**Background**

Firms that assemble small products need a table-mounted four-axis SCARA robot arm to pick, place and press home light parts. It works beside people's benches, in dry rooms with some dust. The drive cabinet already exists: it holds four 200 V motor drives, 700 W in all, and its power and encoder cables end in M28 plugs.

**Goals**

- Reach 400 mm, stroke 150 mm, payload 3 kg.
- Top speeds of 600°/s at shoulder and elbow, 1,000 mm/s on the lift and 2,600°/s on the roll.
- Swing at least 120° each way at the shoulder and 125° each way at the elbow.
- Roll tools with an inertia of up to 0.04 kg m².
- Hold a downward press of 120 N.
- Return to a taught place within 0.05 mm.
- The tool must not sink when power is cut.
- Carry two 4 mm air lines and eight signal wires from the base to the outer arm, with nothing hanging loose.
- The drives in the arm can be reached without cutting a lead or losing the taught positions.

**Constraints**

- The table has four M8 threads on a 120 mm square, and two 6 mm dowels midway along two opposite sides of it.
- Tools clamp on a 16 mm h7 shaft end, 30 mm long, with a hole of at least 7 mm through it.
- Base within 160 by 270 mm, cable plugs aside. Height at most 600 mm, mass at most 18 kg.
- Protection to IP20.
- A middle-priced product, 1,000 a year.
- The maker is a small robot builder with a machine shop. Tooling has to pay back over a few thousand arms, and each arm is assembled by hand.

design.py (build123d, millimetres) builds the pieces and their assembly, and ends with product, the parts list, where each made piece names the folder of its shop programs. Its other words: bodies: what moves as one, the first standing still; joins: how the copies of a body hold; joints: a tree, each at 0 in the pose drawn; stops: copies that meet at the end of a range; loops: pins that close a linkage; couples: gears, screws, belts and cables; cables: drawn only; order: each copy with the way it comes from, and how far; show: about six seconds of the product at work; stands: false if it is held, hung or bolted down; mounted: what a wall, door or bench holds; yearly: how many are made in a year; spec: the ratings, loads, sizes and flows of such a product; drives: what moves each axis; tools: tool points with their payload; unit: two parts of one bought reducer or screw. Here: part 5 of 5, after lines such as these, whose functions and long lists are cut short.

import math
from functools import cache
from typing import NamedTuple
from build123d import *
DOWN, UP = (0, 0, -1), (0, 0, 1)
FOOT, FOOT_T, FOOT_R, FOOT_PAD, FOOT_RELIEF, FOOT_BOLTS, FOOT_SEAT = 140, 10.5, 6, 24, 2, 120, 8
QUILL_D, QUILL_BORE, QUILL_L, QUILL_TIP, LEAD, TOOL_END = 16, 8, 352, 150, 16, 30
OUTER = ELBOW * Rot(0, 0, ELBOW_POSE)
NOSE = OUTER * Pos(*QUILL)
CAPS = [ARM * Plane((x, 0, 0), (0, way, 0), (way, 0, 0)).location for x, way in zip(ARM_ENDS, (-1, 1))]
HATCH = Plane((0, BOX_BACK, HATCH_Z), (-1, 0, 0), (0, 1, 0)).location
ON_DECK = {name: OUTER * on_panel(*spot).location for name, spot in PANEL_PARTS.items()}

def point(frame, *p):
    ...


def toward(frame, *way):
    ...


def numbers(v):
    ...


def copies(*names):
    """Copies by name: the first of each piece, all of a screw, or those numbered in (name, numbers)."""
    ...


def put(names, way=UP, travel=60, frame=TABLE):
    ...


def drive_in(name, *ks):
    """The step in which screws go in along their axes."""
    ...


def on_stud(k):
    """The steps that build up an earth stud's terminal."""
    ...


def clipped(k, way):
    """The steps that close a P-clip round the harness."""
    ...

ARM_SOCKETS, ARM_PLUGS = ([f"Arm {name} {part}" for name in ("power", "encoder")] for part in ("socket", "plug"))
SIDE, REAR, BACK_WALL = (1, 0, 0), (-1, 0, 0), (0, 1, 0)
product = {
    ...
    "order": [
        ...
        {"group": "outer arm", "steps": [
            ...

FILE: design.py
            {"group": "ball screw", "steps": [
                put(["Quill", "Screw nut housing", "Screw nut"]), put("Nut support", DOWN, 180), put("Stop seat", UP, 190), drive_in("Screw nut screw"), put("Lift buffer", UP, 180),
                put("Lift pulley", DOWN, 150), drive_in("Lift pulley screw")]},
            put("@ball screw", UP, 180), drive_in("Support screw"), put("Lock nut", REAR, 5, OUTER), drive_in("Lift tension screw"), drive_in("Lift plate screw", 2),
            {"group": "bracket", "steps": [
                put("Conduit bracket"), put("Tail block", SIDE, 15, OUTER), drive_in("Block screw"), drive_in("Arm earth stud"), *on_stud(1), put(ARM_SOCKETS, SIDE, 15, OUTER), drive_in("Socket screw"),
                put([("Standoff", range(5, 9))], SIDE, 12, OUTER), drive_in("Arm standoff screw"), put([("Battery board", [2])], SIDE, 12, OUTER), drive_in("Arm board screw")]},
            put("@bracket", UP, 100), drive_in("Bracket screw"), put([("Cell holder", [2])], REAR, 12, OUTER), drive_in("Arm cell holder screw"), put([("Cell", (3, 4))], REAR, 20, OUTER),
            put("Front bracket", UP, 100), drive_in("Front bracket screw"),
            put("Nut cover", DOWN, 100), drive_in("Nut cover screw"), put("Collar", DOWN, 50), drive_in("Collar screw", 1)]},
        put("Elbow hub"), put([("Plug ring", [2])], DOWN, 70), put([("Grease plug", [2])], DOWN, 70), put("Elbow hub seal"), put("@outer arm"), put("Elbow clamp ring", DOWN), drive_in("Elbow output screw"), put([("Joint lid", [2])], DOWN, 20), drive_in("Bottom lid screw"),
        put("End cap", UP, 20, CAPS[0]), drive_in("Rear cap screw"), put([("End cap", [2])], UP, 20, CAPS[1]), drive_in("Front cap screw"),
        put("Cowl", UP, 270), drive_in("Cowl tail screw", 1), drive_in("Cowl tail screw", 2), drive_in("Cowl deck screw"), put([("Collar", [2])], UP, 20), drive_in("Collar screw", 2),
        put("Tower", UP, 30), drive_in("Tower screw"), put("Tower plate"), drive_in("Tower plate screw"),
        # The harness is drawn into the conduit on the bench, wired to the user panel, and gripped by the arm's clip.
        # Each swivel turns in its elbow and round the leads, and is screwed in by its hexagon, with a threadlocker for plastics.
        {"group": "harness", "steps": [
            put("User panel"), *(put(parts, UP, 15, ON_DECK["lamp"]) for parts in (["Lamp", "Lamp dome"], ["Brake release button", "Button cap"], [("User socket", [2])],
                                                                                  *([("Air coupling", [k]), ("Release ring", [k])] for k in (3, 4)))),
            put([("User panel nut", range(1, 6))], DOWN, 12, ON_DECK["lamp"]), put("Swivel block", DOWN, 20), drive_in("Panel top screw"),
            put(["Conduit", ("Conduit elbow", (1, 2)), "Tower swivel", "Arm swivel"], UP, 30), *clipped(2, DOWN), drive_in("Arm clip screw")]},
        # Its two plugs go in through the cowl's window, its other end down the tower; there it is clipped through the hatch, and its contacts are snapped into the base panel's sockets.
        *({"put": copies(name), "path": [numbers(toward(OUTER, *way)) for way in ((20, 0, 0), (0, i * 8, 0), (0, 0, 60))]} for name, i in zip(ARM_PLUGS, (1, -1))),
        put("@harness", UP, 50), drive_in("Panel tail screw"), drive_in("Panel nose screw"), *clipped(1, BACK_WALL), drive_in("Base clip screw"),
        *(put([(name, (1, 2, 3))], BACK_WALL, 35) for name in ("Earth lug", "Earth washer", "Spring washer")), drive_in("Pedestal earth screw"),
        {"group": "base panel", "steps": [
            put("Base panel"), put(["Power socket", "Encoder socket", "User socket"], BACK_WALL, 15), *(put([("Air coupling", [k]), ("Release ring", [k])], BACK_WALL, 15) for k in (1, 2)),
            put([("Socket nut", (1, 2)), ("Base panel nut", (1, 2, 3))], DOWN, 12, HATCH), drive_in("Earth stud"), *on_stud(0),
            put([("Standoff", (1, 2, 3, 4))], DOWN, 12, HATCH), drive_in("Standoff screw"), put("Battery board", DOWN, 12, HATCH), drive_in("Board screw"),
            put("Cell holder", DOWN, 12, HATCH), drive_in("Cell holder screw"), put([("Cell", (1, 2))], DOWN, 20, HATCH)]},
        put("@base panel", BACK_WALL, 40), drive_in("Base panel screw"),
    ],
    "show": [
        {"move": {"shoulder": 15, "elbow": -55}, "seconds": 0.8}, {"move": {"lift": -130}, "seconds": 0.6}, {"move": {"lift": 0}, "seconds": 0.6},
        {"move": {"shoulder": 130, "elbow": -175, "roll": 180}, "seconds": 1.4}, {"move": {"lift": -130}, "seconds": 0.6}, {"move": {"lift": 0}, "seconds": 0.6},
        {"move": {"shoulder": 0, "elbow": 0, "roll": 0}, "seconds": 1.4},
    ],
    "spec": {
        "grams": 16000, "volts": 200, "watts": 700,
        "mates": [["Pedestal-1", f"holes {FOOT_BOLTS}"]],
        # At the tool: the lift's peak push, and the peak of the shoulder across the arm at full reach.
        "loads": [{"on": "Quill-1", "newtons": n, "way": numbers(toward(OUTER, *way)), "at": numbers(point(NOSE, 0, 0, QUILL_TIP))} for n, way in ((420, UP), (175, BACK_WALL))],
    },
    "stands": False,
    "mounted": ["Pedestal-1"],
}
